Hello,

We are a small robot-combat team and need a new wheeled, radio-controlled machine for ourselves: one robot, no series. It carries no powered weapon. It wins by ramming, shoving and spinning on the spot, and must drive on after being turned over.

The weight limit is 100 kg. To pass the arena gate and stand on our cart it may be at most 1,400 mm wide, 850 mm long and 420 mm high. A bout lasts 3 minutes. We want at least 2.5 m/s, and a push of at least 600 N that it can keep up for the whole bout. The floor is flat plate with raised joints, so nothing fixed may hang lower than 10 mm above it.

Expect rough treatment. The front must take a 27 kN blow, and the nose may land with 8 kN on a single point. A wheel jammed at speed puts a 160 N m shock into its drive. A puncture must not stop us. Bouts are indoors and dry, with metal chips about; the van it lives in goes from -10 to 50 °C.

Our charger is for 24 V at 5 A, and our radio is a two-channel 75 MHz set. The event's rules say that the robot must stop when the signal is lost, and that a marshal must be able to cut the power from outside, whichever way up it lies.

This is a middle-priced machine: we pay for strength where it's hit, not for looks. A general machine and plate shop will make it. For one robot there is no money for moulds or dies. Two of us do all repairs between bouts with hand tools, so a wheel or a bent panel has to come off without cutting.

Could you propose a design?

Regards,
the team

## Design

## What the fight asks for

Positions are from the middle of the axle: x to the rear, y across, z up.

- **Push.** 600 N on wheels of 185 mm radius is 600 × 0.185 / 2 = 56 N m each. It also needs friction of at least 600 / (90 × 9.81) = 0.68.
- **Ram.** 27 kN is about 30 g on a 90 kg machine.
- **Nose landing.** 8 kN on one support.
- **Jammed wheel.** 160 N m back through the drive.
- **Landing on one wheel.** I add this case: half the mass at 10 g, 45 × 9.81 × 10 = 4.4 kN.

## A box that works either way up

The wheels must stand above and below the box, and the nose needs the same support on both faces.

| Choice | Taken | Rejected, and why |
|---|---|---|
| Wheels | 13 inch steel car rims with belting, 370 mm | Road tyres on such rims exceed 420 mm and puncture. Solid aluminium blanks of 370 × 150 weigh 44 kg each |
| Number | Two, on one axle | Four take 2 × 370 = 740 mm of length and scrub in every spin |
| Nose support | Four fixed rollers, two a face | Skids drag all the time; castors need swivel room on both faces |
| Wheel support | Fixed axle, bearings in the hub | A live shaft on bearings 100 mm apart, with the wheel 139 mm outside, loads the outer one with 4.4 × 2.39 = 10.5 kN |
| Reduction | Gears 5:1, then chain 6:1 | Chain alone at 30:1 from 12 teeth needs a wheel sprocket 1.09 m across |
| Box | Bolted plates and angles | Welding softens 6061-T6 and makes a bent panel hard to replace |

The box is 266 mm deep over its decks, so the wheels stand at least 52 mm beyond each face at the axle. On its lower rollers the body leans 4 degrees nose down.

## Taking the blow on the nose

The ram is a 2 inch square tube with a 1/4 inch wall. Its ends stand in front of the side plates. On those alone, 27 kN at one point in the middle gives 27,000 × 702 / 4 = 4,740 N m. The tube has a section modulus of about 14,900 mm³, so that is 318 MPa, above the 275 MPa yield of 6061-T6.

Four 10 mm ribs therefore stand behind the nose wall. The widest gap falls to 280 mm and the stress to 27,000 × 280 / 4 / 14,900 = 127 MPa. A 76 × 36 mm channel, with 3,270 mm³ at its flange tips, would bend there at 578 MPa. The tube's face gives way at about π × 275 × 6.35² = 35 kN on one point, so a sharp blow may still dent it.

Of an even blow the ribs take about 20 kN, 5 kN each on average, and pass it to the decks through four M6 screws apiece, 1.25 kN a screw. With the whole blow on one rib, a screw takes 27 / 4 = 6.75 kN. That is 336 MPa in shear, where grade 8.8 carries about 480. The rib's window is 55 mm wide and leaves a post 46 mm deep in front, which sees 27,000 × (130 / 4 - 51 / 8) / 3,530 = 200 MPa in bending and 21 MPa in thrust. A 70 mm window would leave 31 mm, and 440 MPa in bending alone.

The same ribs carry the rollers, in pairs. Under 8 kN a 10 mm shoulder screw sees 4,000 N × 11 mm / 97 mm³ = 454 MPa, which its grade 12.9 carries. Each rib hands 4 kN to the nose wall through two M6 bolts. The rollers stand 24 mm proud of the decks.

## Axle and wheels

The 25.4 mm axle runs right through and is pinched in a block at each side plate. Outside, it is ground to 24.99 mm. A 4.4 kN landing on the middle of a tread gives 4,400 × 133 / 1,532 = 382 MPa. On the tread's outer edge the lever is 208 mm and the stress 597 MPa, against about 750 MPa yield for pre-hardened 42CrMo4.

The hub's two 6205 bearings have their centres either side of the tread, so a radial load on it always falls between them. Between the flange and the outer bearing the hub is turned down from 63 to 55 mm. A 4.4 kN landing on the tread's outer edge puts 4,296 N × 123.5 mm / 7,620 mm³ = 70 MPa there, and the two hubs lose 1.3 kg, a little more than the tube ram, the deeper rib posts and the electronics' hood add. Rigid foam fills the rim's well under a 1.5 mm aluminium hoop, and the belting is bonded and riveted on that. There is no air to lose.

## Drive, from motor to floor

| Step | Figure |
|---|---|
| Motor at 59 A | about 2.5 N m after its own friction |
| Wheel, 30:1 at 90 % | 68 N m rated, 81 N m at the 70 A limit |
| Push, both wheels | 2 × 68 / 0.185 = 735 N rated |
| Speed, 4,900 rpm unloaded | 3.2 m/s |
| Speed at rated torque | (24 - 59 × 0.042) / 0.046 / 30 × 0.185 = 2.9 m/s, before battery sag |

A jammed wheel pulls the ANSI 35 chain with 160 / 0.109 = 1,470 N, against a breaking load of about 7.8 kN. The sprocket overhangs its bearing by 54 mm, which puts 164 MPa in the 17 mm shaft. The gear teeth see 26.7 N m / 0.0675 m = 395 N.

Each motor and gear case forms one unit that slides 43 mm in slots to set the chain. Three M8 bolts at an assumed 10 kN each hold it by friction: 3 × 10 × 0.15 = 4.5 kN. Rubber-sprung idlers press on both chain runs, because the slack side changes with every reversal.

## Pieces for a single robot

With no dies or moulds, the shapes are flat outlines, stock sections, turned parts and a few milled ones.

| Pieces | Material | Process and what it asks |
|---|---|---|
| Walls, decks, floor, bulkhead, ribs, straps | 6061-T6, 3 to 10 mm | Laser; threads drilled and tapped afterwards |
| Angles, ram, key guard | 6061-T6 stock | Sawn and drilled; the ram is square tube, the guard 3 inch channel |
| Cover | polycarbonate, 6 mm | Routed; its 7 mm holes must become 8 mm to let it grow |
| Hood | polycarbonate, 2 mm | Routed flat, bonded at the edges |
| Axle | 42CrMo4 | Sawn, cross drilled, spindles ground |
| Hubs | S355 | Turned tube, welded flange, flange turned true after welding |
| Gear cases, axle blocks | 6061-T6 | Milled; bearing seat and motor pilot in one set-up |
| Gears, pinions | 16MnCr5 | Hobbed, case hardened, bores ground; a general shop must send these out |
| Wheel sprockets | C45 | Laser disc, turned taper, milled teeth |
| Idlers | acetal | Turned, teeth milled |
| Rollers | 6061-T6 | Turned, with bought bronze bushes; the holes drilled round the hub must go |

Motors, controller, batteries, wheels, chain, tensioners, bearings and drive sprockets are bought.

## Power, radio and the marshal's key

Two 12 V 16 Ah sealed batteries stand in series just ahead of the axle. In a blow each pushes on the bulkhead through 10 mm of rubber with 6.1 × 9.81 × 30 = 1.8 kN. The plus lead runs through a 175 A fuse and a 250 A keyed switch in the rear wall, reachable either way up. The guard stands 6.5 mm beyond the key.

Heavy leads are 16 mm², with grommets where they pass the bulkhead. Both motors ride in the body, so no cable crosses a joint. The aerial lies outside the metal, behind the rear wall and inside the wheels' circle. A small board mixes throttle and steering; when pulses stop it falls silent, and the controller stops both motors.

The box isn't sealed against chips, and one across the mixer board or the controller's bare terminals could start a fire or a motor. Controller, board and receiver therefore stand under a closed polycarbonate hood, held by four screws. The heavy leads leave it through slots, with a foam strip behind them against chips.

## Building and mending it

1. Join both sides to the bulkhead, and pass the axle through.
2. Add end walls, corner angles and ram, then ribs with rollers, lower deck and floor.
3. Lower in the drive units, then fit hubs, chains and wheels.
4. Fit electronics, their hood and the batteries with the key out. Test with the wheels raised, then close the top.

Fifteen screws free the cover. A wheel comes off with four nuts, but the split pin must be drawn first, because its spread legs don't pass the wheel's bore. The ram comes off with four bolts, turned through the holes in its face, once the top is open to reach their nuts.

## Check against the brief

| Target | Verdict |
|---|---|
| 100 kg | To be tested: estimates run from 90 to 98 kg, so the margin may be thin; the pieces' masses must be summed before release |
| 1,400 × 850 × 420 mm | Met: 1,198 × about 741 × 370 |
| 2.5 m/s | Met by calculation: 2.9 at rated torque; 2.5 needs 21.1 V there, so sag is to be tested |
| 600 N | Met by the drive, 735 N, which warms the windings by about 50 K in 3 minutes; grip to be tested |
| 3 minutes | To be tested: 118 A uses 5.9 Ah, and lead batteries give less than 16 Ah at that rate |
| 10 mm clearance | Met: about 14 mm under the nose deck's bolt heads |
| 27 kN on the front | Met by calculation, spread evenly or at one point: 127 MPa in the ram midway between the inner ribs, and 27,000 × 171 / 4 / 14,900 = 77 MPa midway between an outer rib and the side plate; a rib's post governs with 200 + 21 = 221 MPa, against 275 |
| 8 kN on one nose point | Not shown: 8,000 × 21 / 8 / 90 = 233 MPa in a roller's rim over a hole, against a yield of 275, counts on clamped ends, and free ends double it. The rollers must lose their holes; a landing on the deck's edge is to be worked out |
| 160 N m jam | Met for chain, shaft (164 of about 750 MPa) and gears (395 / (16 × 1.5 × 0.31) = 53 MPa at the root, of over 400). To be tested for the tensioners, whose arms the taut chain may wind past their 30 degrees of travel; they then need stops, which aren't in the model yet |
| Puncture | Met: no air |
| Either way up | Met; forward and reverse swap for the driver |
| -10 to 50 °C | Not shown for the cover's fit, which needs 0.48 of the 0.5 mm in its holes and leaves too little for their position, so they must be 8 mm; batteries and electronics to be tested, the controller under its closed hood |
| 24 V charger, 75 MHz radio | Radio met by a 75 MHz receiver. The socket takes 5 A, but 5 / 16 = 0.31 of capacity is just above the usual 0.3 for sealed lead; the battery maker must confirm it |
| Signal loss | To be tested |
| Outside power cut | Met by the key in the rear wall |
| Hand-tool repair | Met for wheels and panels |
| Middle price | Not costed; parts and shop hours must be priced first |

These weak spots stay open:

- The nose is held down by an estimated 145 N m, against 162 N m from both drives at the current limit, so it can lift in a hard push on a floor that grips well. The limit must come down to about 60 A, which gives 138 N m and still over 700 N.
- The rollers slide sideways in a spin; the wear of their rims is to be tested.
- At 70 A each motor winding loses 70² × 0.042 = 206 W, an estimated 70 K in one bout, so the motors need to cool between bouts. I have to ask you for the shortest break.
- The closed hood holds the controller's heat in, so its cooling has to be tested before the first bout. Its losses at 140 A must be worked out first; the tray may need a heat path to the floor.

design.py (build123d, millimetres) builds the pieces and their assembly, and ends with product, the parts list, where each made piece names the folder of its shop programs. Its other words: bodies: what moves as one, the first standing still; joins: how the copies of a body hold; joints: a tree, each at 0 in the pose drawn; couples: gears, screws, belts and cables; rolls: how it runs on the floor; cables: drawn only; order: each copy with the way it comes from, and how far; show: about six seconds of the product at work; along: threaded on before the wire is fixed; yearly: how many are made in a year; spec: the ratings, loads, sizes and flows of such a product; drives: what moves each axis. Part 1 of 3:

FILE: design.py
"""Two-wheeled combat robot: a bolted aluminium box on one fixed axle, chain driven, on 13 inch steel car wheels.

Body coordinates: origin on the middle of the axle, nose toward -x, left side toward -y, z up.
Sizes named ..._Y are distances from the middle plane.
"""

from math import acos, asin, atan2, cos, degrees, dist, hypot, pi, radians, sin, sqrt, tan

from build123d import *


# Holes and threads
CLEAR = {3: 3.4, 4: 4.5, 5: 5.5, 6: 6.6, 8: 9, 12: 12.5}
COARSE = {3: 0.5, 4: 0.7, 5: 0.8, 6: 1, 8: 1.25, 12: 1.75}
TAP_DRILL = {4: 3.3, 5: 4.2, 6: 5, 8: 6.8, 12: 10.2}
CLINCH_HOLE = 8.7  # M6 self-clinching nut
COUNTERSINK = 13.5  # ISO 10642 M6
WASHER = 1.6  # ISO 7089 M6 and M8
LEAD_IN = 0.5
GAP = 0.5  # between plates that only lie beside each other

# Box
NOSE, TAIL = -505, 101
HALF_W, HALF_H = 360, 127
ANGLE, WALL = 50, 3
PLATE = 6
FLOOR = 3
SIDE_OUT_Y = HALF_W - WALL
SIDE_IN_Y = SIDE_OUT_Y - PLATE
NOSE_IN, TAIL_IN = NOSE + WALL + PLATE, TAIL - WALL - PLATE
TOP = HALF_H + PLATE
DECK_END = -352
BOLT_Z = 103
CORNER_GAUGE = 30
CORNER_X = (NOSE + CORNER_GAUGE, TAIL - CORNER_GAUGE)
CORNER_Y = HALF_W + WALL - CORNER_GAUGE
CORNER_Z = (-70, 0, 70)
CROSS_HALF = 308
CROSS_BOLTS_Y = (-230, 0, 230)
REAR_BOLT_X = -40
EDGE_BOLTS_X = {1: (-400, -375, REAR_BOLT_X), -1: (-375, -325, REAR_BOLT_X)}
SPARE_HOLE_X = -424
LID_SIDE_Y = 332
LID_END_Y = (-267, -180, 180, 267)
DECK_BOLTS_X = (CORNER_X[0], -450, -400)
MID_SCREWS_X = (-320, -170)
COVER_BOLTS_X = (-10, 45)
COVER_HOLE = 7  # room for the polycarbonate to grow
COVER_POCKET_D, COVER_POCKET_DEEP = 14, 3  # low head on a washer
BULKHEAD_X, BULKHEAD_T = -135, 10
BULKHEAD_BOLTS_Z = (-BOLT_Z, 0, BOLT_Z)
BULKHEAD_FEET_Y = (-240, 0, 240)
BULKHEAD_TAP = 17
WINDOW_W, WINDOW_H, WINDOW_R, WINDOW_Z = 125, 140, 20, -20
WINDOWS_Y = (-250, 250)
STRAP_W, STRAP_T, STRAP_GAUGE = 44, 10, 12  # under the seam behind each nose deck
STRAP_DECK_Y, STRAP_LID_Y = (-270, -110, 110, 270), (-220, 0, 220)

# Ram: 2 inch square tube, 1/4 inch wall
RAM, RAM_WALL, RAM_BOLT_WAY = 50.8, 6.35, 16  # the bolts' heads go in through the face
RAM_INNER_Y = (-110, 110)
RAM_BOLTS_Y = (-CORNER_Y, *RAM_INNER_Y, CORNER_Y)
PACKER_L, PACKER_H = 620, 70

# Nose rollers
ROLLER_X, ROLLER_Y, ROLLER_Z = -400, 160, 117
ROLLER_D, ROLLER_T, ROLLER_EDGE = 80, 10, 1
ROLLER_HOLES, ROLLER_HOLE_D, ROLLER_HOLE_R = 5, 21, 22
ROLLER_HUB_D = 18
BUSH_BORE, BUSH_D, BUSH_L = 10, 14, 16
THRUST_WASHER = (10.2, 18, 1.5)
SHOULDER_L, SHOULDER_THREAD, SHOULDER_HOLE = 40, 13, 10.1  # ISO 7379 10 x 40
ROLLER_SLOT = (82, 14)

# Nose ribs: a pair carries each roller's pin, ties the decks together and backs the ram
RIB_T, RIB_END, RIB_CORNER = 10, -375, 57
RIB_WINDOW, RIB_WINDOW_X = (55, 130), -422.5
RIB_SCREWS_X, RIB_BOLTS_Z, RIB_TAP = (-425, -385), (-55, 55), 17
RIBS_Y = [s * ROLLER_Y + a * (SHOULDER_L - RIB_T) / 2 for s in (-1, 1) for a in (-1, 1)]

# Wheels: 13 inch rims with B flanges on four M12 studs, 101.6 mm circle, mounted dish outward
WHEEL_R, SEAT_R, RIM_FLANGE, WELL_R = 185, 164.7, 14, 145.5
RIM_R, LEDGE_R = SEAT_R + RIM_FLANGE, SEAT_R - 6
TREAD_IN_Y, TREAD_W = 415, 150
HOOP_T, EPOXY, BOND = 1.5, 0.15, 0.05
RIBS, RIB_H, RIB_TOP, RIB_FOOT = 180, 3, 2.5, 5
SEAM, SEAM_TURN, HOOP_TURN = 1, 1, 180  # the tread's ends meet in a groove, opposite those of the hoop
RIVET_TURNS, RIVET_ROWS = (SEAM_TURN - 5, SEAM_TURN + 5), (25, 75, 125)
RIVET_D, RIVET_HOLE, RIVET_HEAD, RIVET_BULB, RIVET_POCKET, RIVET_SEAT_R = 4, 4.1, (12, 1.5), (6, 3), 13, 181.8
VALVE_D, VALVE_Z, VALVE_TURNS, PLUG_HEAD = 11.5, 82, (218, 323), (14, 2.5)
MOUNT_Y = 428
RIM_T, DISC_T, WHEEL_BORE = 2.5, 3, 76
LUG_R, LUG_TURN, LUG_BOSS, LUG_CONE = 50.8, 41, 6, 20
VENT_R, VENT_L, VENT_W, VENT_SPREAD = 116, 40, 17, 14
SCALLOP_R, SCALLOP_ARC = 132, 260
SKIRT_END, BEAD_R, BEAD_TURN = 56, 3, 26

# Axle and hubs
AXLE_D = 25.4  # 1 inch bar, ground down to the bearings at its ends
SPINDLE_D, AXLE_END_Y, AXLE_LEAD_IN = 24.99, 599, 0.3
HUB_IN_Y = 372
HUB_OUT_Y, HUB_D = 577, 63
HUB_WAIST_D, HUB_LAND, HUB_END_L = 55, 12, 22  # turned down between the flange and the outer bearing
HUB_BORE = 47
HUB_BEARING = (25, 52, 15)  # 6205
HUB_SEAT = 51.98  # N7
FLANGE_D, FLANGE_T, FLANGE_BORE = 128, 12, 61.5
PILOT_D, PILOT_H = WHEEL_BORE - 0.2, 6  # centres the wheel
HUB_NECK_D, HUB_FIT = 61, 61.1
COLLAR_D, COLLAR_T, COLLAR_BORE = 38, 5.5, 25.2
AXLE_SHIMS = (25.1, 35, 2)  # DIN 988; from 0 to 4 thick, picked to leave 0.2 under the split pin
COLLAR_NOSE_D, COLLAR_NOSE_L = 33, 1
PIN_Y, PIN_HOLE, PIN_TURN, PIN_WIRE, PIN_LEG, PIN_SPREAD = 587.2, 5, 65, 4.5, 48, 15
CLAMP_W, CLAMP_T, CLAMP_FOOT, CLAMP_SHOULDER, CLAMP_TOP = 80, 20, -42, 20, 45
CLAMP_EARS, CLAMP_SLIT, CLAMP_R, PINCH_Z = 40, 3, 7, 34
CLAMP_BOLTS = [(x, z) for x in (-28, 28) for z in (-28, 6)]

# Chain drive: ANSI 35
CHAIN_PITCH, CHAIN_BUSH, CHAIN_INSIDE, CHAIN_PLATE, CHAIN_PIN, CHAIN_WIDE = 9.525, 5.08, 4.8, 1.25, 3.6, 12
CHAIN_Y, TOOTH_T, SEAT_RADIUS = 393, 4, 2.6
TAPER_H, TAPER_DEEP = 3, 0.8  # on both sides of each tooth
DRIVE_TEETH, IDLER_TEETH, WHEEL_TEETH = 12, 19, 72
SPROCKET_WINDOWS, SPROCKET_WINDOW_D, SPROCKET_WINDOW_R, SPROCKET_FIXING_R = 12, 28, 82, 95
SHAFT_X, SHAFT_Z, SHAFT_END_Y = -294.5, -27, 415  # as set for a chain of 108 links
SPROCKET_BORE, SPROCKET_HUB_D, SPROCKET_L, SPROCKET_SCREW_Z, SPROCKET_LEAD_IN = 15.875, 25, 19, 13, 0.3  # 5/8 inch bore
SPROCKET_KEY, SPROCKET_KEY_L, SPROCKET_KEYWAY, KEYWAY_TURN = 4.76, 18, 10.1, 205  # 3/16 inch key
DIMPLE_D, DIMPLE_FLOOR = 5.2, 6.7  # in the shaft, for the sprocket's second set screw
SLOT_L, SLOT_W, SLOT_R = 54, 10.5, 2
SLOTS = [(-332, 33), (-246, 13), (-246, -65)]
SLOT_BOLTS = [(x + along, z) for (x, z), along in zip(SLOTS, (4, 7, 7))]
SHAFT_SLOT_X, SHAFT_SLOT_L, SHAFT_SLOT_W = -287, 91, 21.5
THICK_WASHER, WIDE_WASHER = (8.4, 16, 3), (9, 22, 3)  # extra thick, M8 and 5/16 inch USS

# Tensioners: catalogue sizes 15 (upper) and 11 (lower), as they stand with the upper run pulling; wound: degrees from rest
UPPER = dict(x=-285, z=102, turn=-38, wound=21, arm=100, hole_at=80, hole=10.5, wide=25, flange=45, foot=8, tube=30, high=64, screw=8)
LOWER = dict(x=-263, z=-106, turn=27, wound=9, arm=80, hole_at=60, hole=8.5, wide=20, flange=35, foot=6, tube=22, high=51, screw=6)
ARM_T, ARM_SWING, TENSIONER_TAP = 5, 30, 20
IDLER_BEARING = (8, 22, 7)  # 608
IDLER_HUB_D, IDLER_L, IDLER_HOLE = 30, 10, 18
IDLER_SEAT, IDLER_BOSS = 21.92, 3.5  # press fit in acetal
CLIP_GROOVE_D, CLIP_GROOVE_W, CLIP_T, CLIP_BORE = 23, 1.1, 1, 18  # DIN 472 22 x 1
SPACER_D, SPACER_BORE, SPACER_NOSE_D, SHIM_T, SPIGOT_D, SPIGOT_L = 16, 8.2, 12, 2, 10.4, 4
TOOTH_IN_Y = CHAIN_Y - TOOTH_T / 2

# Gearbox
MODULE, PINION_TEETH, GEAR_TEETH, BACKLASH = 1.5, 18, 90, 0.08
CENTRES = MODULE * (PINION_TEETH + GEAR_TEETH) / 2
CASE_R, CASE_END_R, CASE_WALL = 84, 44, 13
SLIDE_T, HOUSING_T, CAVITY = 18, 38, 22
REBATE_Z, REBATE_DEEP = -66, 12  # clears the nuts of the lower angle
CASE_SCREWS = [(x, s * y) for x, y in ((-55, 55), (60, 55), (100, 32.5)) for s in (-1, 1)]
CASE_TAP, COUNTERBORE_D, COUNTERBORE_DEEP = 16, 9.5, 6
DOWELS = [(-CASE_R + CASE_WALL / 2, 0), (CENTRES + CASE_END_R - CASE_WALL / 2, 0)]
DOWEL_D, DOWEL_L, DOWEL_DEEP, DOWEL_TIGHT, DOWEL_FREE = 5, 16, 10, 4.98, 5.05
NIPPLE_X, NIPPLE_THREAD = -65, 5.5  # feeds the gear's teeth
SHAFT_BEARING = (17, 40, 12)  # 6203
SHAFT_RELIEF_D, SHAFT_RELIEF_DEEP, SHAFT_FLOAT = 32, 1.5, 0.3
JOURNAL_D, SHANK_D, SHAFT_COLLAR_D, SLIP = 17.01, 16.9, 24, 0.02
GEAR_BORE, GEAR_T, GEAR_KEY, GEAR_KEY_L, GEAR_KEYWAY = 20, 16, 6, 14, 12.8  # DIN 6885
GEAR_HOLES, GEAR_HOLE_D, GEAR_HOLE_R = 8, 25, 42
GEAR_SPACE, GEAR_NIP, GEAR_SPACER_BORE = (CAVITY - GEAR_T) / 2, 0.2, 17.1
PINION_T, PINION_L, PINION_HUB_D, PINION_SCREW_Z, PINION_SET = 18, 28, 22, 23.5, 2
MOTOR_D, MOTOR_L, MOTOR_PILOT, MOTOR_CIRCLE, MOTOR_TAP = 76, 170, 32, 50.8, 12
MOTOR_SHAFT, MOTOR_SHAFT_L, MOTOR_KEY, MOTOR_KEY_L, MOTOR_KEYWAY = 12.7, 36, 3.2, 22, 7.8  # 1/2 inch shaft, 1/8 inch key
MOTOR_SCREWS = [(CENTRES + a * MOTOR_CIRCLE / sqrt(8), b * MOTOR_CIRCLE / sqrt(8)) for a in (-1, 1) for b in (-1, 1)]
MOTOR_LEADS = [(22, -12), (22, 12)]
KEY_HEADROOM, KEY_TIGHT = 0.15, 0.02  # keyseats P9
HOUSING_Y = SIDE_IN_Y - SLIDE_T
MOTOR_Y = HOUSING_Y - HOUSING_T
SHAFT_IN_Y = HOUSING_Y - CAVITY - SHAFT_BEARING[2]

# Batteries
BATTERY = (76, 181, 168)
BATTERY_X, BATTERY_Y, POLE_X, POLE_Y, POLE_H = -82, 105, 24, 70, 2
BATTERY_TRAY, BATTERY_PLAY = (95, 450), 2
BUFFER_H, BUFFER_L, BUFFER_Z = 60, 140, 5
BUFFER_T = BATTERY_X - BATTERY[0] / 2 - BULKHEAD_X - BULKHEAD_T / 2
BAR_X, BAR_W, BAR_T, BAR_L, PAD_T, PAD_L = -97, 30, 10, 450, 3, 170
RODS_Y, ROD_L, ROD_OUT = (-210, 0, 210), 210, 13
JUMPER_TURN, PLUS_TURN = 30, 45
BATTERY_TOP = BATTERY[2] - HALF_H

# Electrics
TRAY_X, TRAY_L, TRAY_W, TRAY_T, TRAY_R = -305, 200, 224, 3, 8
MOUNT_D, MOUNT_H, MOUNT_STUD = 20, 15, 12
MOUNTS = [(x, y) for x in (-318, -230) for y in (-97, 97)]
TRAY_TOP = MOUNT_H + TRAY_T - HALF_H
CONTROLLER_X, CONTROLLER_L, CONTROLLER_W = -273, 100, 160
CONTROLLER_SCREWS = [(x, y) for x in (-35, 15) for y in (-45, 45)]
TERMINAL_X, TERMINAL_H, TERMINAL_TAP = 39, 22, 11
TERMINALS_Y = [25 * (k - 2.5) for k in range(6)]
SOCKETS_Y, SOCKET_X, SOCKET_H = (-30, -10, 10), -44, 24
BOARD_X, BOARD_Y, BOARD_L, BOARD_W, BOARD_T, BOARD_HOLE, BOARD_R = -372, -40, 56, 80, 1.6, 3.2, 2
BOARD_HOLES = [(x, y) for x in (-23, 23) for y in (-35, 35)]
BOARD_PLUGS = {"supply": (21, -20), "left out": (21, 2), "right out": (21, 19), "throttle": (-9, 33), "steering": (8, 33), "lamp": (0, -34)}
STANDOFF_D, STANDOFF_L = 4.2, 10
BOARD_Z = TRAY_TOP - TRAY_T + STANDOFF_L
RECEIVER_X, RECEIVER_Y, RECEIVER, FOAM_T = -375, 65, (34, 48, 20), 5
HOOD_L, HOOD_W, HOOD_H, HOOD_T = 198, 220, 70, 2  # HOOD_H is the room inside
HOOD_X = TRAY_X - (TRAY_L - HOOD_L) / 2
HOOD_PILLARS, PILLAR_D, PILLAR_TAP = [(x, y) for x in (-395, -255) for y in (-100, 100)], 8, 12
HOOD_ENTRIES = [(BOARD_X + BOARD_PLUGS["lamp"][0], BOARD_Y + BOARD_PLUGS["lamp"][1], 5), (RECEIVER_X, RECEIVER_Y + 15, 3.5)]  # leads of lamp and aerial
LEAD_SLOT, LEAD_SEAL_X, LEAD_SEAL = 9, -215.5, (12, 150)
PANEL_Z, SWITCH_Y, FUSE_Y, LAMP_Y, CHARGE_Y, AERIAL_Y = 45, 90, 225, -130, 28, -32
GUARD_SPAN, GUARD_BOLT_Y = (-50, 140), -2
GUARD_H, GUARD_DEPTH, GUARD_WEB, GUARD_ROOT, GUARD_TIP = 76, 36, 5, 9, 4  # 3 inch structural channel
AERIAL_BASE, AERIAL_ROOT, AERIAL_L, AERIAL_LEAN, AERIAL_DEEP = (16, 27), 20, 200, 10, 20
SWITCH_NECK, SWITCH_EARS, SWITCH_POLES, SWITCH_DEEP, SWITCH_FLANGE = 22, 28, 12, 48, 4
BAYONET, BAYONET_Z, KEY_OUT = (16, 3, 3), 14, -35
FUSE_EARS, FUSE_POLES, FUSE_DEEP, FUSE_BASE, FUSE_TAB = 46, 25.4, 18, 6, 1.5  # MEGA fuse, 2 inches between M6 holes
PANEL_THREAD, LAMP_DEEP, CHARGE_THREAD, CHARGE_DEEP = 12, 26, 16, 26
GROMMETS_Y, GROMMET_Z, GROMMET_HOLE, GROMMET_BORE = (LAMP_Y, -25, 25), 88, 22, 16  # a ring lug passes
LUG_T, LUG_L, LUG_AXIS, LUG_BARREL, HEAVY = 2, 24, 5.5, 10.6, 8
BOOT_R, BOOT_H, BOOT_WALL, BOOT_GRIP = 10, 13, 1.5, 0.3
SPRING_WASHER = (6.4, 12, 0.5)  # DIN 137 M6, pressed flat

LOW = (Align.CENTER, Align.CENTER, Align.MIN)
HIGH = (Align.CENTER, Align.CENTER, Align.MAX)
SIDES = (-1, 1)
LEVELS = (1, -1)


# ---------------------------------------------------------------- shared features


def polar(r, angle, about=(0, 0)):
    return (about[0] + r * cos(radians(angle)), about[1] + r * sin(radians(angle)))


def circles(holes, mode=Mode.SUBTRACT):
    for x, y, d in holes:
        with Locations((x, y)):
            Circle(d / 2, mode=mode)


def rims(part, diameter, *heights):
    """The round edges of that diameter at those heights."""
    return [e for e in part.edges().filter_by(GeomType.CIRCLE) if abs(e.radius - diameter / 2) < 1e-4 and any(abs(e.arc_center.Z - z) < 1e-4 for z in heights)]


def drilled_depth(size, depth):
    return depth + 3 * COARSE[size]


def tapped_hole(size, depth):
    """A blind thread, with its tap drill three pitches deeper."""
    Cylinder(size / 2, depth, align=HIGH, mode=Mode.SUBTRACT)
    Cylinder(TAP_DRILL[size] / 2, drilled_depth(size, depth), align=HIGH, mode=Mode.SUBTRACT)


def keyway(width, to, length):
    Box(to, width, length, align=(Align.MIN, Align.CENTER, Align.MIN), mode=Mode.SUBTRACT)


def key_floor(key, way_to):
    """How far from the axis a square key's underside lies."""
    return way_to - KEY_HEADROOM - key


def pitch_radius(teeth):
    return CHAIN_PITCH / 2 / sin(pi / teeth)


def tip_radius(teeth):
    return round(CHAIN_PITCH * (0.6 + 1 / tan(pi / teeth)), 1) / 2


def sprocket_gap(teeth):
    """Half of the ISO 606 tooth gap that lies on +X: its root, the end of the seat, and the tip of the flank."""
    half = radians(65 - 45 / teeth)
    seat = Vector(pitch_radius(teeth) - SEAT_RADIUS * cos(half), SEAT_RADIUS * sin(half))
    way = Vector(sin(half), cos(half))
    run = sqrt(seat.dot(way) ** 2 + tip_radius(teeth) ** 2 - seat.dot(seat)) - seat.dot(way)
    return Vector(pitch_radius(teeth) - SEAT_RADIUS, 0), seat, seat + way * run


def sprocket_outline(teeth):
    root, seat, tip = sprocket_gap(teeth)
    beyond = tip + (tip - seat) * 0.2
    with BuildSketch() as gap:
        with BuildLine():
            ThreePointArc((seat.X, -seat.Y), root, seat)
            Polyline(seat, beyond, (beyond.X + 2, 0), (beyond.X, -beyond.Y), (seat.X, -seat.Y))
        make_face()
    with BuildSketch() as outline:
        Circle(tip_radius(teeth))
        with PolarLocations(0, teeth):
            add(gap.sketch, mode=Mode.SUBTRACT)
    return outline.sketch


def tooth_tapers(teeth):
    """The section turned off the teeth's sides, so that they lead into a chain that runs a little off."""
    tip = tip_radius(teeth)
    with BuildSketch(Plane.XZ) as tapers:
        Polygon((tip - TAPER_H, 0), (tip + TAPER_H, 0), (tip + TAPER_H, 2 * TAPER_DEEP), align=None)
        Polygon((tip - TAPER_H, TOOTH_T), (tip + TAPER_H, TOOTH_T - 2 * TAPER_DEEP), (tip + TAPER_H, TOOTH_T), align=None)
    return tapers.sketch


def gear_tip_radius(teeth):
    return MODULE * (teeth / 2 + 1)


def gear_outline(teeth):
    """20 degree involute teeth, one of them on +X."""
    pitch, tip = MODULE * teeth / 2, gear_tip_radius(teeth)
    base, root = pitch * cos(radians(20)), pitch - 1.25 * MODULE
    involute = lambda r: tan(acos(base / r)) - acos(base / r)
    half = lambda r: degrees((pi * MODULE / 2 - BACKLASH) / 2 / pitch + involute(pitch) - involute(max(r, base)))
    foot = max(base, root + 0.3 * MODULE)
    flank = (foot, pitch - 0.1 * MODULE, tip)
    toe = half(foot) + degrees(0.2 * MODULE / root)
    with BuildSketch() as tooth:
        with BuildLine():
            for side in (-1, 1):
                Polyline((root - 1, 0), polar(root, side * toe), polar(foot, side * half(foot)))
                ThreePointArc(*[polar(r, side * half(r)) for r in flank])
            ThreePointArc(polar(tip, -half(tip)), (tip, 0), polar(tip, half(tip)))
        make_face()
    with BuildSketch() as outline:
        Circle(root)
        with PolarLocations(0, teeth):
            add(tooth.sketch)
    return outline.sketch


def case_outline(inset=0):
    """The gearbox seen along its shafts: two arcs and their tangents."""
    big, small = CASE_R - inset, CASE_END_R - inset
    lean = degrees(acos((big - small) / CENTRES))
    with BuildSketch() as outline:
        with BuildLine():
            ThreePointArc(polar(big, lean), (-big, 0), polar(big, -lean))
            ThreePointArc(polar(small, -lean, (CENTRES, 0)), (CENTRES + small, 0), polar(small, lean, (CENTRES, 0)))
            for side in (-1, 1):
                Line(polar(big, side * lean), polar(small, side * lean, (CENTRES, 0)))
        make_face()
    return outline.sketch


def pressed_section(middle_line, thickness, radius):
    """The half section of a pressed ring of sheet, from its middle line of (r, z)."""
    with BuildSketch(Plane.XZ) as section:
        with BuildLine():
            FilletPolyline(*middle_line, radius=radius)
            offset(amount=thickness / 2)
        make_face()
    return section.sketch


# ---------------------------------------------------------------- box


def edge_holes(level):
    """(x, z, diameter) through the upper (1) or lower (-1) edge angle and the side plate behind it."""
    unit = UPPER if level > 0 else LOWER
    small = [*EDGE_BOLTS_X[level], BULKHEAD_X] + [SPARE_HOLE_X] * (level > 0)
    return [*[(x, level * BOLT_Z, CLEAR[8]) for x in CORNER_X], *[(x, level * BOLT_Z, CLEAR[6]) for x in small], (unit["x"], unit["z"], CLEAR[unit["screw"]])]


LID_BOLTS_X = (*DECK_BOLTS_X, *MID_SCREWS_X, *COVER_BOLTS_X)
DECK_BOLTS = [(x, s * LID_SIDE_Y) for s in SIDES for x in DECK_BOLTS_X] + [(CORNER_X[0], y) for y in LID_END_Y]
COVER_BOLTS = [(x, s * LID_SIDE_Y) for s in SIDES for x in COVER_BOLTS_X] + [(CORNER_X[1], y) for y in LID_END_Y]
STRAP_LID_SCREWS = [(DECK_END + STRAP_GAUGE, y) for y in STRAP_LID_Y]
STRAP_DECK_SCREWS = [(DECK_END - STRAP_GAUGE, y) for y in STRAP_DECK_Y]
MID_SCREWS = [(x, s * LID_SIDE_Y) for s in SIDES for x in MID_SCREWS_X] + STRAP_LID_SCREWS
DECK_SCREWS = STRAP_DECK_SCREWS + [(x, y) for y in RIBS_Y for x in RIB_SCREWS_X]
RIB_BOLTS = [(y, z) for y in RIBS_Y for z in RIB_BOLTS_Z]
CROSS_BOLTS = [(y, level * BOLT_Z) for level in LEVELS for y in CROSS_BOLTS_Y]
CORNER_BOLTS = [(s * CORNER_Y, z) for s in SIDES for z in CORNER_Z]


def make_side_plate():
    with BuildPart() as plate:
        with BuildSketch():
            with Locations(((NOSE_IN + TAIL_IN) / 2, 0)):
                Rectangle(TAIL_IN - NOSE_IN, 2 * (HALF_H - WALL - GAP))
            circles(edge_holes(1) + edge_holes(-1))
            with Locations(*SLOTS):
                RectangleRounded(SLOT_L, SLOT_W, SLOT_R, mode=Mode.SUBTRACT)
            with Locations((SHAFT_SLOT_X, SHAFT_Z)):
                RectangleRounded(SHAFT_SLOT_L, SHAFT_SLOT_W, SLOT_R, mode=Mode.SUBTRACT)
            circles([(0, 0, AXLE_D + GAP), (BULKHEAD_X, 0, CLEAR[6]), *[(x, z, CLEAR[8]) for x, z in CLAMP_BOLTS]])
        extrude(amount=PLATE)
    return plate.part


def end_wall(own_holes):
    with BuildPart() as wall:
        with BuildSketch():
            Rectangle(2 * (HALF_W - GAP), 2 * HALF_H)
            circles([(y, z, CLEAR[8]) for y, z in CORNER_BOLTS] + [(y, z, CLEAR[6]) for y, z in CROSS_BOLTS] + own_holes)
        extrude(amount=PLATE)
    return wall.part


def make_nose_wall():
    return end_wall([(y, 0, CLEAR[8]) for y in RAM_INNER_Y] + [(y, z, CLEAR[6]) for y, z in RIB_BOLTS])


PANEL_BOLTS_Y = [FUSE_Y - FUSE_EARS, FUSE_Y + FUSE_EARS]
GUARD_BOLTS_Y = [SWITCH_Y - SWITCH_EARS, SWITCH_Y + SWITCH_EARS, GUARD_BOLT_Y]
GUARD_HOLES = [(SWITCH_Y, SWITCH_NECK + GAP), (CHARGE_Y, CHARGE_THREAD + GAP), (AERIAL_Y, PANEL_THREAD + GAP), *[(y, CLEAR[6]) for y in GUARD_BOLTS_Y]]


def make_rear_wall():
    return end_wall([(y, PANEL_Z, d) for y, d in (*GUARD_HOLES, (LAMP_Y, PANEL_THREAD + GAP), *[(y, CLEAR[6]) for y in PANEL_BOLTS_Y])])


BULKHEAD_THREADS = [((s * SIDE_IN_Y, z, BULKHEAD_T / 2), (s, 0, 0)) for s in SIDES for z in BULKHEAD_BOLTS_Z] + [((y, -HALF_H, BULKHEAD_T / 2), (0, -1, 0)) for y in BULKHEAD_FEET_Y]


def bulkhead_outline():
    with BuildSketch() as outline:
        Rectangle(2 * SIDE_IN_Y, 2 * (HALF_H - WALL - GAP))
        Rectangle(2 * CROSS_HALF, 2 * HALF_H)
        with Locations(*[(y, WINDOW_Z) for y in WINDOWS_Y]):
            RectangleRounded(WINDOW_W, WINDOW_H, WINDOW_R, mode=Mode.SUBTRACT)
        circles([(y, GROMMET_Z, GROMMET_HOLE) for y in GROMMETS_Y])
    return outline.sketch


def make_bulkhead():
    with BuildPart() as bulkhead:
        extrude(bulkhead_outline(), BULKHEAD_T)
        with Locations(*[Plane(mouth, z_dir=out) for mouth, out in BULKHEAD_THREADS]):
            tapped_hole(6, BULKHEAD_TAP)
    return bulkhead.part


def angle_bar(start, end, holes_y, holes_z):
    """Stock angle with its heel on X. Holes are (x, distance from the heel, diameter), in the leg along Y and the leg along Z."""
    with BuildPart() as angle:
        with BuildSketch(Plane.YZ.offset(start)):
            Rectangle(ANGLE, WALL, align=Align.MIN)
            Rectangle(WALL, ANGLE, align=Align.MIN)
        extrude(amount=end - start)
        for x, gauge, d in holes_y:
            with Locations((x, gauge, 0)):
                Hole(d / 2)
        for x, gauge, d in holes_z:
            with Locations(Plane((x, 0, gauge), z_dir=(0, -1, 0))):
                Hole(d / 2)
    return angle.part


def edge_angle_sizes(side, level):
    upright = [(x, HALF_H - abs(z), d) for x, z, d in edge_holes(level)]
    lying = [(x, HALF_W - LID_SIDE_Y, CLINCH_HOLE) for x in LID_BOLTS_X]
    return (NOSE_IN, TAIL_IN, lying, upright) if side == level else (NOSE_IN, TAIL_IN, upright, lying)


CROSS_ANGLE = (-CROSS_HALF, CROSS_HALF, [(y, CORNER_X[0] - NOSE_IN, CLINCH_HOLE) for y in LID_END_Y], [(y, HALF_H - BOLT_Z, CLEAR[6]) for y in CROSS_BOLTS_Y])
CORNER_ANGLE = (-TOP, TOP, [(level * BOLT_Z, CORNER_GAUGE, CLEAR[8]) for level in LEVELS], [(z, CORNER_GAUGE, CLEAR[8]) for z in CORNER_Z])


def make_upper_left_angle():
    return angle_bar(*edge_angle_sizes(-1, 1))


def make_lower_left_angle():
    return angle_bar(*edge_angle_sizes(-1, -1))


def make_upper_right_angle():
    return angle_bar(*edge_angle_sizes(1, 1))


def make_lower_right_angle():
    return angle_bar(*edge_angle_sizes(1, -1))


def make_cross_angle():
    return angle_bar(*CROSS_ANGLE)


def make_corner_angle():
    return angle_bar(*CORNER_ANGLE)


GUARD_HALF_SECTION = [(0, GUARD_H / 2), (GUARD_DEPTH, GUARD_H / 2), (GUARD_DEPTH, GUARD_H / 2 - GUARD_TIP), (GUARD_WEB + 2, GUARD_H / 2 - GUARD_ROOT), (GUARD_WEB, GUARD_H / 2 - GUARD_ROOT - 2)]
GUARD_SECTION = [(w, -h) for w, h in GUARD_HALF_SECTION] + GUARD_HALF_SECTION[::-1]


def channel(start, end, holes):
    """Stock channel with its back on X. Holes are (x, diameter), in the middle of the web."""
    with BuildPart() as bar:
        with BuildSketch(Plane.YZ.offset(start)):
            Polygon(*GUARD_SECTION, align=None)
        extrude(amount=end - start)
        for x, d in holes:
            with Locations(Plane((x, 0, 0), z_dir=(0, -1, 0))):
                Hole(d / 2)
    return bar.part


KEY_GUARD = (*GUARD_SPAN, GUARD_HOLES)


def make_ram_tube():
    """Stock square tube along X, with its back on y = 0."""
    with BuildPart() as ram:
        with BuildSketch(Plane.YZ.offset(-HALF_W)):
            Rectangle(RAM, RAM, align=(Align.MIN, Align.CENTER))
            with Locations((RAM_WALL, 0)):
                Rectangle(RAM - 2 * RAM_WALL, RAM - 2 * RAM_WALL, align=(Align.MIN, Align.CENTER), mode=Mode.SUBTRACT)
        extrude(amount=2 * HALF_W)
        for y in RAM_BOLTS_Y:
            with Locations(Plane((y, 0, 0), z_dir=(0, -1, 0))):
                Hole(CLEAR[8] / 2)
            with Locations(Plane((y, RAM, 0), z_dir=(0, 1, 0))):
                Hole(RAM_BOLT_WAY / 2, 2 * RAM_WALL)
    return ram.part


def make_key_guard():
    """Its flanges stand beyond the switch's key, the charging socket and the aerial's base."""
    return channel(*KEY_GUARD)


def make_ram_packer():
    with BuildPart() as packer:
        with BuildSketch():
            Rectangle(PACKER_L, PACKER_H)
            circles([(y, 0, CLEAR[8]) for y in RAM_INNER_Y])
        extrude(amount=WALL)
    return packer.part


def lid_outline(start, end, holes):
    with BuildSketch() as outline:
        with Locations(((start + end) / 2, 0)):
            RectangleRounded(end - start, 2 * (HALF_W - GAP), 1)
        circles(holes)
    return outline.sketch


def roller_slots():
    with Locations(*[(ROLLER_X, s * ROLLER_Y) for s in SIDES]):
        RectangleRounded(*ROLLER_SLOT, SLOT_R, mode=Mode.SUBTRACT)


def deck_outline():
    with BuildSketch() as outline:
        add(lid_outline(NOSE + WALL + GAP, DECK_END, [(x, y, CLEAR[6]) for x, y in DECK_BOLTS]))
        roller_slots()
    return outline.sketch


def make_nose_deck():
    with BuildPart() as deck:
        extrude(deck_outline(), PLATE)
        with Locations(*[(x, y, PLATE) for x, y in DECK_SCREWS]):
            CounterSinkHole(CLEAR[6] / 2, COUNTERSINK / 2, counter_sink_angle=90)
    return deck.part


def strap_outline():
    with BuildSketch() as outline:
        with Locations((DECK_END, 0)):
            RectangleRounded(STRAP_W, 2 * CROSS_HALF, SLOT_R)
        roller_slots()
    return outline.sketch


def make_seam_strap():
    """Laps a nose deck and the floor or the cover, and is screwed to both."""
    with BuildPart() as strap:
        extrude(strap_outline(), STRAP_T)
        with Locations(*STRAP_DECK_SCREWS, *STRAP_LID_SCREWS):
            Hole(6 / 2)
    return strap.part


LID_SPAN = (DECK_END + GAP, TAIL - WALL - GAP)


def make_cover():
    with BuildPart() as cover:
        extrude(lid_outline(*LID_SPAN, [(x, y, COVER_HOLE) for x, y in COVER_BOLTS]), PLATE)
        with Locations(*[(x, y, PLATE) for x, y in MID_SCREWS]):
            CounterBoreHole(COVER_HOLE / 2, COVER_POCKET_D / 2, COVER_POCKET_DEEP)
    return cover.part


def make_floor():
    small = MID_SCREWS + COVER_BOLTS + MOUNTS + [(BULKHEAD_X, y) for y in BULKHEAD_FEET_Y]
    with BuildPart() as floor:
        extrude(lid_outline(*LID_SPAN, [(x, y, CLEAR[6]) for x, y in small] + [(BAR_X, y, CLEAR[8]) for y in RODS_Y]), FLOOR)
    return floor.part


# ---------------------------------------------------------------- nose rollers


def make_roller():
    with BuildPart() as roller:
        Cylinder(ROLLER_D / 2, ROLLER_T)
        Cylinder(ROLLER_HUB_D / 2, BUSH_L)
        Hole(BUSH_D / 2)
        chamfer(rims(roller, ROLLER_D, -ROLLER_T / 2, ROLLER_T / 2), ROLLER_EDGE)
        chamfer(rims(roller, BUSH_D, -BUSH_L / 2, BUSH_L / 2), LEAD_IN)
        with PolarLocations(ROLLER_HOLE_R, ROLLER_HOLES):
            Hole(ROLLER_HOLE_D / 2)
    return roller.part


RIB_THREADS = [((NOSE_IN, z, RIB_T / 2), (-1, 0, 0)) for z in RIB_BOLTS_Z] + [((x, level * HALF_H, RIB_T / 2), (0, level, 0)) for level in LEVELS for x in RIB_SCREWS_X]
RIB_PINS = [(ROLLER_X, level * ROLLER_Z) for level in LEVELS]


def rib_outline():
    with BuildSketch() as outline:
        with Locations((NOSE_IN, 0)):
            Rectangle(RIB_END - NOSE_IN, 2 * HALF_H, align=(Align.MIN, Align.CENTER))
        chamfer(outline.vertices().group_by(Axis.X)[0], RIB_CORNER)
        with Locations((RIB_WINDOW_X, 0)):
            RectangleRounded(*RIB_WINDOW, WINDOW_R, mode=Mode.SUBTRACT)
    return outline.sketch


def make_nose_rib():
    with BuildPart() as rib:
        extrude(rib_outline(), RIB_T)
        with Locations(*RIB_PINS):
            Hole(SHOULDER_HOLE / 2)
        with Locations(*[Plane(mouth, z_dir=out) for mouth, out in RIB_THREADS]):
            tapped_hole(6, RIB_TAP)
    return rib.part


def make_roller_bush():
    return ring(BUSH_BORE + 0.02, BUSH_D + 0.04, BUSH_L)


def make_shoulder_screw():
    """The shoulder stands on z = 0, with the thread below it."""
    with BuildPart() as screw:
        Cylinder(8 / 2, SHOULDER_THREAD, align=HIGH)
        Cylinder((BUSH_BORE - 0.03) / 2, SHOULDER_L, align=LOW)
        with Locations((0, 0, SHOULDER_L)):
            Cylinder(8, 7, align=LOW)
        extrude(hexagon(5, SHOULDER_L + 7), -4, mode=Mode.SUBTRACT)
    return screw.part


# ---------------------------------------------------------------- axle and wheels


def make_axle():
    with BuildPart() as axle:
        Cylinder(AXLE_D / 2, 2 * SIDE_OUT_Y)
        Cylinder(SPINDLE_D / 2, 2 * AXLE_END_Y)
        chamfer(rims(axle, SPINDLE_D, -AXLE_END_Y, AXLE_END_Y), AXLE_LEAD_IN)
        with Locations(*[Plane((0, 0, s * PIN_Y), z_dir=(1, 0, 0)) for s in SIDES]):
            Hole(PIN_HOLE / 2)
    return axle.part


def clamp_outline():
    with BuildSketch() as outline:
        with Locations((0, CLAMP_FOOT)):
            Rectangle(CLAMP_W, CLAMP_SHOULDER - CLAMP_FOOT, align=(Align.CENTER, Align.MIN))
            Rectangle(CLAMP_EARS, CLAMP_TOP - CLAMP_FOOT, align=(Align.CENTER, Align.MIN))
        fillet(outline.vertices().filter_by(lambda v: abs(v.X) == CLAMP_W / 2), CLAMP_R)
        fillet(outline.vertices().filter_by(lambda v: abs(v.X) == CLAMP_EARS / 2 and v.Y == CLAMP_SHOULDER), CLAMP_R)
    return outline.sketch


def make_axle_block():
    with BuildPart() as block:
        extrude(clamp_outline(), CLAMP_T)
        Hole((AXLE_D + SLIP) / 2)
        chamfer(rims(block, AXLE_D + SLIP, 0, CLAMP_T), LEAD_IN)
        with Locations(*CLAMP_BOLTS):
            Hole(8 / 2)
        with Locations(Plane((0, PINCH_Z, CLAMP_T / 2), z_dir=(1, 0, 0))):
            Hole(8 / 2)
            Cylinder(CLEAR[8] / 2, CLAMP_EARS / 2, align=LOW, mode=Mode.SUBTRACT)
        Box(CLAMP_SLIT, CLAMP_TOP, CLAMP_T, align=(Align.CENTER, Align.MIN, Align.MIN), mode=Mode.SUBTRACT)
    return block.part


HUB_L, HUB_NECK_L = HUB_OUT_Y - HUB_IN_Y, MOUNT_Y + PILOT_H - HUB_IN_Y
LUGS = [polar(LUG_R, 90 * k) for k in range(4)]
SPROCKET_SPACER_T = MOUNT_Y - FLANGE_T - TOOTH_IN_Y - TOOTH_T


def make_hub_tube():
    with BuildPart() as tube:
        Cylinder(HUB_NECK_D / 2, HUB_NECK_L, align=LOW)
        with Locations((0, 0, HUB_NECK_L)):
            Cylinder(HUB_D / 2, HUB_LAND, align=LOW)  # its shoulder places the flange for welding
        Cylinder(HUB_WAIST_D / 2, HUB_L, align=LOW)
        with Locations((0, 0, HUB_L)):
            Cylinder(HUB_D / 2, HUB_END_L, align=HIGH)
        Hole(HUB_BORE / 2)
        with Locations((0, 0, 0), (0, 0, HUB_L)):
            Hole(HUB_SEAT / 2, HUB_BEARING[2])
        chamfer(rims(tube, HUB_NECK_D, 0) + rims(tube, HUB_D, HUB_L), 2 * LEAD_IN)
        chamfer(rims(tube, HUB_SEAT, 0, HUB_L), LEAD_IN)
    return tube.part


def flange_outline(bore):
    with BuildSketch() as outline:
        Circle(FLANGE_D / 2)
        Circle(bore / 2, mode=Mode.SUBTRACT)
    return outline.sketch


def make_hub_flange():
    """Both faces and the pilot are turned after welding, true to the bearing seats."""
    with BuildPart() as flange:
        Cylinder(FLANGE_D / 2, FLANGE_T, align=LOW)
        Cylinder(PILOT_D / 2, FLANGE_T + PILOT_H, align=LOW)
        chamfer(rims(flange, PILOT_D, FLANGE_T + PILOT_H), 2 * LEAD_IN)
        Hole(FLANGE_BORE / 2)
        with Locations(*LUGS):
            Hole(12 / 2)
    return flange.part


def make_sprocket_spacer():
    with BuildPart() as spacer:
        extrude(flange_outline(HUB_FIT), SPROCKET_SPACER_T)
        chamfer(spacer.edges().filter_by(GeomType.CIRCLE), LEAD_IN)
        with Locations(*LUGS):
            Hole(CLEAR[12] / 2)
    return spacer.part


FIXING_HOLES = [polar(SPROCKET_FIXING_R, 60 * k) for k in range(6)]  # hold the disc while its teeth are milled
WHEEL_SPROCKET_HOLES = [(x, y, CLEAR[12]) for x, y in LUGS] + [(x, y, CLEAR[5]) for x, y in FIXING_HOLES]
WHEEL_SPROCKET_HOLES += [(*polar(SPROCKET_WINDOW_R, (k + 0.5) * 360 / SPROCKET_WINDOWS), SPROCKET_WINDOW_D) for k in range(SPROCKET_WINDOWS)]


def make_wheel_sprocket():
    with BuildPart() as sprocket:
        with BuildSketch():
            add(sprocket_outline(WHEEL_TEETH))
            circles([(0, 0, HUB_FIT), *WHEEL_SPROCKET_HOLES])
        extrude(amount=TOOTH_T)
        revolve(tooth_tapers(WHEEL_TEETH), Axis.Z, mode=Mode.SUBTRACT)
    return sprocket.part


def make_axle_collar():
    with BuildPart() as collar:
        Cylinder(COLLAR_NOSE_D / 2, COLLAR_NOSE_L, align=LOW)
        with Locations((0, 0, COLLAR_NOSE_L)):
            Cylinder(COLLAR_D / 2, COLLAR_T - COLLAR_NOSE_L, align=LOW)
        Hole(COLLAR_BORE / 2)
        chamfer(rims(collar, COLLAR_D, COLLAR_T) + rims(collar, COLLAR_BORE, 0, COLLAR_T), LEAD_IN)
    return collar.part


def make_hub_spacer():
    return ring(COLLAR_BORE, COLLAR_NOSE_D, HUB_IN_Y - SIDE_OUT_Y)


def make_split_pin():
    """Half-round wire, along X through the spindle, with its legs spread."""
    half, out, eye = 0.02, SPINDLE_D / 2 - 0.7, -SPINDLE_D / 2 + 0.1
    with BuildPart() as pin:
        with BuildLine():
            corners = [(eye, half), (eye - 4, 2.3), (eye - 9, 2.3)]
            FilletPolyline(polar(PIN_LEG, PIN_SPREAD, (out, half)), (out, half), *corners, *[(x, -y) for x, y in corners[::-1]], (out, -half), polar(PIN_LEG, -PIN_SPREAD, (out, -half)), radius=2.28)
        with BuildSketch(Plane((0, half, 0), x_dir=(0, 1, 0), z_dir=(1, 0, 0))):
            Circle(PIN_WIRE / 2 - half)
            Rectangle(PIN_WIRE, PIN_WIRE, align=(Align.MAX, Align.CENTER), mode=Mode.SUBTRACT)
        sweep()
    return pin.part


RIM_NEAR, RIM_FAR = TREAD_IN_Y - MOUNT_Y + RIM_T / 2, TREAD_IN_Y + TREAD_W - MOUNT_Y - RIM_T / 2


def rim_section(thickness):
    lip, seat, ledge, well = (r - RIM_T / 2 for r in (RIM_R, SEAT_R, LEDGE_R, WELL_R))
    line = [(lip, RIM_NEAR), (lip, RIM_NEAR + 9), (seat, RIM_NEAR + 11), (seat, 20), (well, 28), (well, 60), (ledge, 72), (ledge, 98), (seat, 106), (seat, RIM_FAR - 11), (lip, RIM_FAR - 9), (lip, RIM_FAR)]
    return pressed_section(line, thickness, 4)


def radial(r, turn, z):
    """On a wheel, with Z pointing away from its axis."""
    return Plane((*polar(r, turn), z), x_dir=(0, 0, 1), z_dir=(*polar(1, turn), 0)).location


def make_car_wheel():
    """Rim and welded disc; z = 0 is the face that bears on the hub."""
    skirt = WELL_R - RIM_T - DISC_T / 2 + 0.3
    disc = [(WHEEL_BORE / 2 + DISC_T / 2, DISC_T / 2), (71, DISC_T / 2), (76, -10), (98, -10), (103, 2), (128, 24), (skirt, 32), (skirt, SKIRT_END)]
    with BuildPart() as wheel:
        revolve(pressed_section(disc, DISC_T, 5), Axis.Z)
        with BuildSketch():
            for spread in (-VENT_SPREAD, VENT_SPREAD):
                with PolarLocations(VENT_R, 4, spread):
                    SlotOverall(VENT_L, VENT_W, rotation=90)
        extrude(amount=TREAD_W, both=True, mode=Mode.SUBTRACT)
        for k in range(4):
            with BuildSketch():
                Circle(RIM_R)
                with Locations(polar(SCALLOP_R - SCALLOP_ARC, 45 + 90 * k)):
                    Circle(SCALLOP_ARC, mode=Mode.SUBTRACT)
            extrude(amount=TREAD_W, mode=Mode.SUBTRACT)
        with Locations(*[(x, y, DISC_T / 2) for x, y in LUGS]):
            Cylinder(12, LUG_BOSS - DISC_T / 2, align=LOW)
        with Locations(*[(x, y, LUG_BOSS) for x, y in LUGS]):
            CounterSinkHole(7, LUG_CONE / 2, counter_sink_angle=60)
        revolve(rim_section(RIM_T), Axis.Z)
        for k in range(4):
            with BuildSketch(Plane.XZ.rotated((0, 0, 90 * k - BEAD_TURN / 2))):
                with Locations((skirt, SKIRT_END + 1)):
                    Circle(BEAD_R)
            revolve(axis=Axis.Z, revolution_arc=BEAD_TURN)  # weld bead
        with Locations(*[radial(LEDGE_R, turn, VALVE_Z) for turn in VALVE_TURNS]):
            Hole(VALVE_D / 2, 2 * RIM_T)  # the valve's hole, and a vent drilled for the foam
    return wheel.part


PLUG_SEAT_R = sqrt((LEDGE_R - RIM_T) ** 2 - (PLUG_HEAD[0] / 2) ** 2)


def make_rim_plug():
    with BuildPart() as plug:
        Cylinder(PLUG_HEAD[0] / 2, PLUG_HEAD[1], align=HIGH)
        fillet(rims(plug, PLUG_HEAD[0], -PLUG_HEAD[1]), PLUG_HEAD[1] - 0.3)
        Cylinder((VALVE_D + 0.1) / 2, RIM_T, align=LOW)
    return plug.part


NUT_TIP = 15
LUG_NUT_Y = MOUNT_Y + LUG_BOSS - (LUG_CONE - NUT_TIP) / 2 / tan(radians(30))


def make_lug_nut():
    with BuildPart() as nut:
        extrude(hexagon(19), 17)
        with BuildSketch(Plane.XZ):
            Polygon((6, 0), (NUT_TIP / 2, 0), (11, (11 - NUT_TIP / 2) / tan(radians(30))), (11, 16), (9.5, 17), (6, 17), align=None)
        revolve(axis=Axis.Z, mode=Mode.INTERSECT)
    return nut.part


HOOP_R = RIM_R + EPOXY
HOOP_ARC = 360 - degrees(SEAM / HOOP_R)
RIVETS = [(turn, z) for turn in RIVET_TURNS for z in RIVET_ROWS]
HOOP_RIVETS = [(turn - HOOP_TURN, z) for turn, z in RIVETS]


def make_tread_hoop():
    """An open strip that is sprung over the rim and strapped down on epoxy; it is the form for the foam."""
    with BuildPart() as hoop:
        with BuildSketch(Plane.XZ):
            with Locations((HOOP_R, 0)):
                Rectangle(HOOP_T, TREAD_W, align=Align.MIN)
        revolve(axis=-Axis.Z, revolution_arc=HOOP_ARC)
        with Locations(*[radial(HOOP_R, turn, z) for turn, z in HOOP_RIVETS]):
            Hole(RIVET_HOLE / 2, 2 * HOOP_T)
    return hoop.part


def make_well_filling():
    """Rigid foam between rim and hoop, so that a blow doesn't dent the running surface."""
    with BuildSketch(Plane.XZ) as section:
        with Locations((WELL_R - RIM_T / 2, RIM_NEAR + 8)):
            Rectangle(HOOP_R - BOND - WELL_R + RIM_T / 2, RIM_FAR - RIM_NEAR - 16, align=Align.MIN)
        add(rim_section(RIM_T + 2 * BOND).moved(Plane.XZ.location.inverse()), mode=Mode.SUBTRACT)
    with BuildPart() as filling:
        revolve(max(section.sketch.faces(), key=lambda face: face.center().X), Axis.Z)
        with Locations(*[radial(HOOP_R, turn, z + TREAD_IN_Y - MOUNT_Y) for turn, z in RIVETS]):
            Hole(RIVET_BULB[0] / 2 + 0.1, RIVET_BULB[1] + 1)
    return filling.part


def make_tread_rivet():
    """As set, with its head on z = 0."""
    grip = RIVET_SEAT_R - sqrt(HOOP_R**2 - (RIVET_BULB[0] / 2) ** 2)
    with BuildPart() as rivet:
        Cylinder(RIVET_HEAD[0] / 2, RIVET_HEAD[1], align=LOW)
        fillet(rims(rivet, *RIVET_HEAD), RIVET_HEAD[1] - 0.3)
        Cylinder(RIVET_D / 2, grip, align=HIGH)
        with Locations((0, 0, -grip)):
            Cylinder(RIVET_BULB[0] / 2, RIVET_BULB[1], align=HIGH)
    return rivet.part


def make_tread():
    """A strip of belting, rolled on over contact cement and cut to length; its ends are riveted to the hoop."""
    foot, top = degrees(RIB_FOOT / 2 / WHEEL_R), degrees(RIB_TOP / 2 / WHEEL_R)
    rib = [(WHEEL_R - RIB_H, -foot), (WHEEL_R, -top), (WHEEL_R, top), (WHEEL_R - RIB_H, foot)]
    with BuildPart() as tread:
        with BuildSketch():
            Polygon(*[polar(r, k * 360 / RIBS + a) for k in range(RIBS) for r, a in rib], align=None)
            Circle(HOOP_R + HOOP_T + BOND, mode=Mode.SUBTRACT)
            with Locations(polar(WHEEL_R, SEAM_TURN)):
                Rectangle(4 * RIB_FOOT, SEAM, rotation=SEAM_TURN, mode=Mode.SUBTRACT)
        extrude(amount=TREAD_W)
        with Locations(*[radial(RIVET_SEAT_R, turn, z) for turn, z in RIVETS]):
            Hole(RIVET_HOLE / 2, RIB_FOOT)
            Cylinder(RIVET_POCKET / 2, RIB_FOOT, align=LOW, mode=Mode.SUBTRACT)
    return tread.part


# ---------------------------------------------------------------- gearbox; z runs inward from the side plate


def slide_threads(side):
    return [(x - SHAFT_X, side * (z - SHAFT_Z)) for x, z in SLOT_BOLTS]


def slide_plate(side):
    with BuildPart() as plate:
        extrude(case_outline(), SLIDE_T)
        Hole(SHAFT_RELIEF_D / 2)
        with Locations((0, 0, SLIDE_T)):
            Hole(SHAFT_BEARING[1] / 2, SHAFT_BEARING[2] + SHAFT_FLOAT)
        chamfer(rims(plate, SHAFT_BEARING[1], SLIDE_T), LEAD_IN)
        with Locations(*slide_threads(side)):
            Hole(8 / 2)
        with Locations(*DOWELS):
            Hole(DOWEL_FREE / 2)
        with Locations(*CASE_SCREWS):
            Hole(CLEAR[5] / 2)
            Hole(COUNTERBORE_D / 2, COUNTERBORE_DEEP)
        with Locations((0, side * (REBATE_Z - CASE_R / 2), 0)):
            Box(2 * CASE_R, CASE_R, REBATE_DEEP, align=LOW, mode=Mode.SUBTRACT)
    return plate.part


def make_left_slide_plate():
    with BuildPart() as plate:
        mirror(slide_plate(1), Plane.XZ)
    return plate.part


def make_right_slide_plate():
    return slide_plate(1)


def make_gear_housing():
    with BuildPart() as housing:
        extrude(case_outline(), HOUSING_T)
        extrude(case_outline(CASE_WALL), CAVITY, mode=Mode.SUBTRACT)
        with Locations((0, 0, CAVITY)):
            Hole(SHAFT_BEARING[1] / 2, SHAFT_BEARING[2])
            Hole(SHAFT_RELIEF_D / 2, SHAFT_BEARING[2] + SHAFT_RELIEF_DEEP)
        with Locations((CENTRES, 0)):
            Hole(MOTOR_PILOT / 2)
        chamfer(rims(housing, SHAFT_BEARING[1], CAVITY) + rims(housing, MOTOR_PILOT, HOUSING_T), LEAD_IN)
        with Locations(*[(x, y, CAVITY) for x, y in MOTOR_SCREWS]):
            Hole(CLEAR[5] / 2)
            Hole(COUNTERBORE_D / 2, COUNTERBORE_DEEP)
        with Locations(*[Plane((x, y, 0), z_dir=(0, 0, -1)) for x, y in CASE_SCREWS]):
            tapped_hole(5, CASE_TAP)
        with Locations(*DOWELS):
            Hole(DOWEL_TIGHT / 2, DOWEL_DEEP)
            Hole((DOWEL_D - 0.2) / 2, DOWEL_DEEP + 2)
        with Locations((NIPPLE_X, 0)):
            Hole(6 / 2)
    return housing.part

def make_grease_nipple():
    with BuildPart() as nipple:
        add(shank(6, NIPPLE_THREAD))
        extrude(hexagon(7), 3)
        Cylinder(4.5 / 2, 6, align=LOW)
        with Locations((0, 0, 6.5)):
            Sphere(6.5 / 2)
    return nipple.part


# Steps of the sprocket shaft from its inner end: (diameter, end)
GEAR_SEAT_Z = SHAFT_BEARING[2] + GEAR_SPACE
SPROCKET_Z, SHAFT_L = TOOTH_IN_Y - SHAFT_IN_Y, SHAFT_END_Y - SHAFT_IN_Y
SHAFT_STEPS = [(JOURNAL_D, SHAFT_BEARING[2]), (SHAFT_COLLAR_D, GEAR_SEAT_Z), (GEAR_BORE - SLIP, GEAR_SEAT_Z + GEAR_T - GEAR_NIP),
               (JOURNAL_D, 2 * SHAFT_BEARING[2] + CAVITY + 1), (SHANK_D, SPROCKET_Z), (SPROCKET_BORE - SLIP, SHAFT_L)]
GEAR_KEY_Z, SPROCKET_KEY_Z = GEAR_SEAT_Z + (GEAR_T - GEAR_NIP) / 2, SPROCKET_Z + 1 + SPROCKET_KEY_L / 2
# Keyseats: (width, floor, from, to); the outer one runs out through the end
KEYSEATS = [(GEAR_KEY - KEY_TIGHT, key_floor(GEAR_KEY, GEAR_KEYWAY), GEAR_KEY_Z - GEAR_KEY_L / 2, GEAR_KEY_Z + GEAR_KEY_L / 2),
            (SPROCKET_KEY - KEY_TIGHT, key_floor(SPROCKET_KEY, SPROCKET_KEYWAY), SPROCKET_KEY_Z - SPROCKET_KEY_L / 2, SHAFT_L + SPROCKET_KEY)]


def keyseat(width, floor, start, end):
    with BuildSketch(Plane((floor, 0, (start + end) / 2), x_dir=(0, 0, 1), z_dir=(1, 0, 0))) as seat:
        SlotOverall(end - start, width)
    return seat.sketch


def make_sprocket_shaft():
    with BuildPart() as shaft:
        for (d, end), start in zip(SHAFT_STEPS, [0] + [z for _, z in SHAFT_STEPS]):
            with Locations((0, 0, start)):
                Cylinder(d / 2, end - start, align=LOW)
        chamfer(rims(shaft, JOURNAL_D, 0) + rims(shaft, *SHAFT_STEPS[2]) + rims(shaft, *SHAFT_STEPS[-1]), LEAD_IN)
        for seat in KEYSEATS:
            extrude(keyseat(*seat), GEAR_BORE, mode=Mode.SUBTRACT)
        with Locations(Plane((0, DIMPLE_FLOOR, SPROCKET_Z + SPROCKET_SCREW_Z), z_dir=(0, 1, 0))):
            Cylinder(DIMPLE_D / 2, GEAR_BORE, align=LOW, mode=Mode.SUBTRACT)
    return shaft.part


def make_gear():
    with BuildPart() as gear:
        extrude(gear_outline(GEAR_TEETH), GEAR_T)
        Hole(GEAR_BORE / 2)
        chamfer(rims(gear, GEAR_BORE, 0, GEAR_T), LEAD_IN)
        with PolarLocations(GEAR_HOLE_R, GEAR_HOLES):
            Hole(GEAR_HOLE_D / 2)
        keyway(GEAR_KEY, GEAR_KEYWAY, GEAR_T)
    return gear.part


def make_gear_spacer():
    return ring(GEAR_SPACER_BORE, SHAFT_COLLAR_D, GEAR_SPACE)


def set_screw_hole(size, z, radius, turn=90):
    """Through one wall of a hub, that far round from its keyway."""
    with Locations(radial(0, turn, z)):
        Cylinder(size / 2, radius, align=LOW, mode=Mode.SUBTRACT)


def make_pinion():
    with BuildPart() as pinion:
        extrude(gear_outline(PINION_TEETH), PINION_T)
        Cylinder(PINION_HUB_D / 2, PINION_L, align=LOW)
        Hole(MOTOR_SHAFT / 2)
        chamfer(rims(pinion, MOTOR_SHAFT, 0, PINION_L) + rims(pinion, PINION_HUB_D, PINION_L), LEAD_IN)
        keyway(MOTOR_KEY, MOTOR_KEYWAY, PINION_L)
        set_screw_hole(4, PINION_SCREW_Z, PINION_HUB_D / 2)
    return pinion.part


# The sprocket's set screws: (angle from the keyway, radius of the tip); one bears on the key, the other in the shaft's dimple
SPROCKET_SCREWS = [(0, SPROCKET_KEYWAY - KEY_HEADROOM), (90, DIMPLE_FLOOR)]


def make_drive_sprocket():
    with BuildPart() as sprocket:
        extrude(sprocket_outline(DRIVE_TEETH), TOOTH_T)
        revolve(tooth_tapers(DRIVE_TEETH), Axis.Z, mode=Mode.SUBTRACT)
        Cylinder(SPROCKET_HUB_D / 2, SPROCKET_L, align=LOW)
        Hole(SPROCKET_BORE / 2)
        chamfer(rims(sprocket, SPROCKET_BORE, 0, SPROCKET_L), SPROCKET_LEAD_IN)
        chamfer(rims(sprocket, SPROCKET_HUB_D, SPROCKET_L), LEAD_IN)
        keyway(SPROCKET_KEY, SPROCKET_KEYWAY, SPROCKET_L)
        for turn, _ in SPROCKET_SCREWS:
            set_screw_hole(5, SPROCKET_SCREW_Z, SPROCKET_HUB_D / 2, turn)
    return sprocket.part


def parallel_key(width, length):
    """Along Z, lying on x = 0."""
    with BuildPart() as key:
        extrude(keyseat(width, 0, -length / 2, length / 2), width)
    return key.part
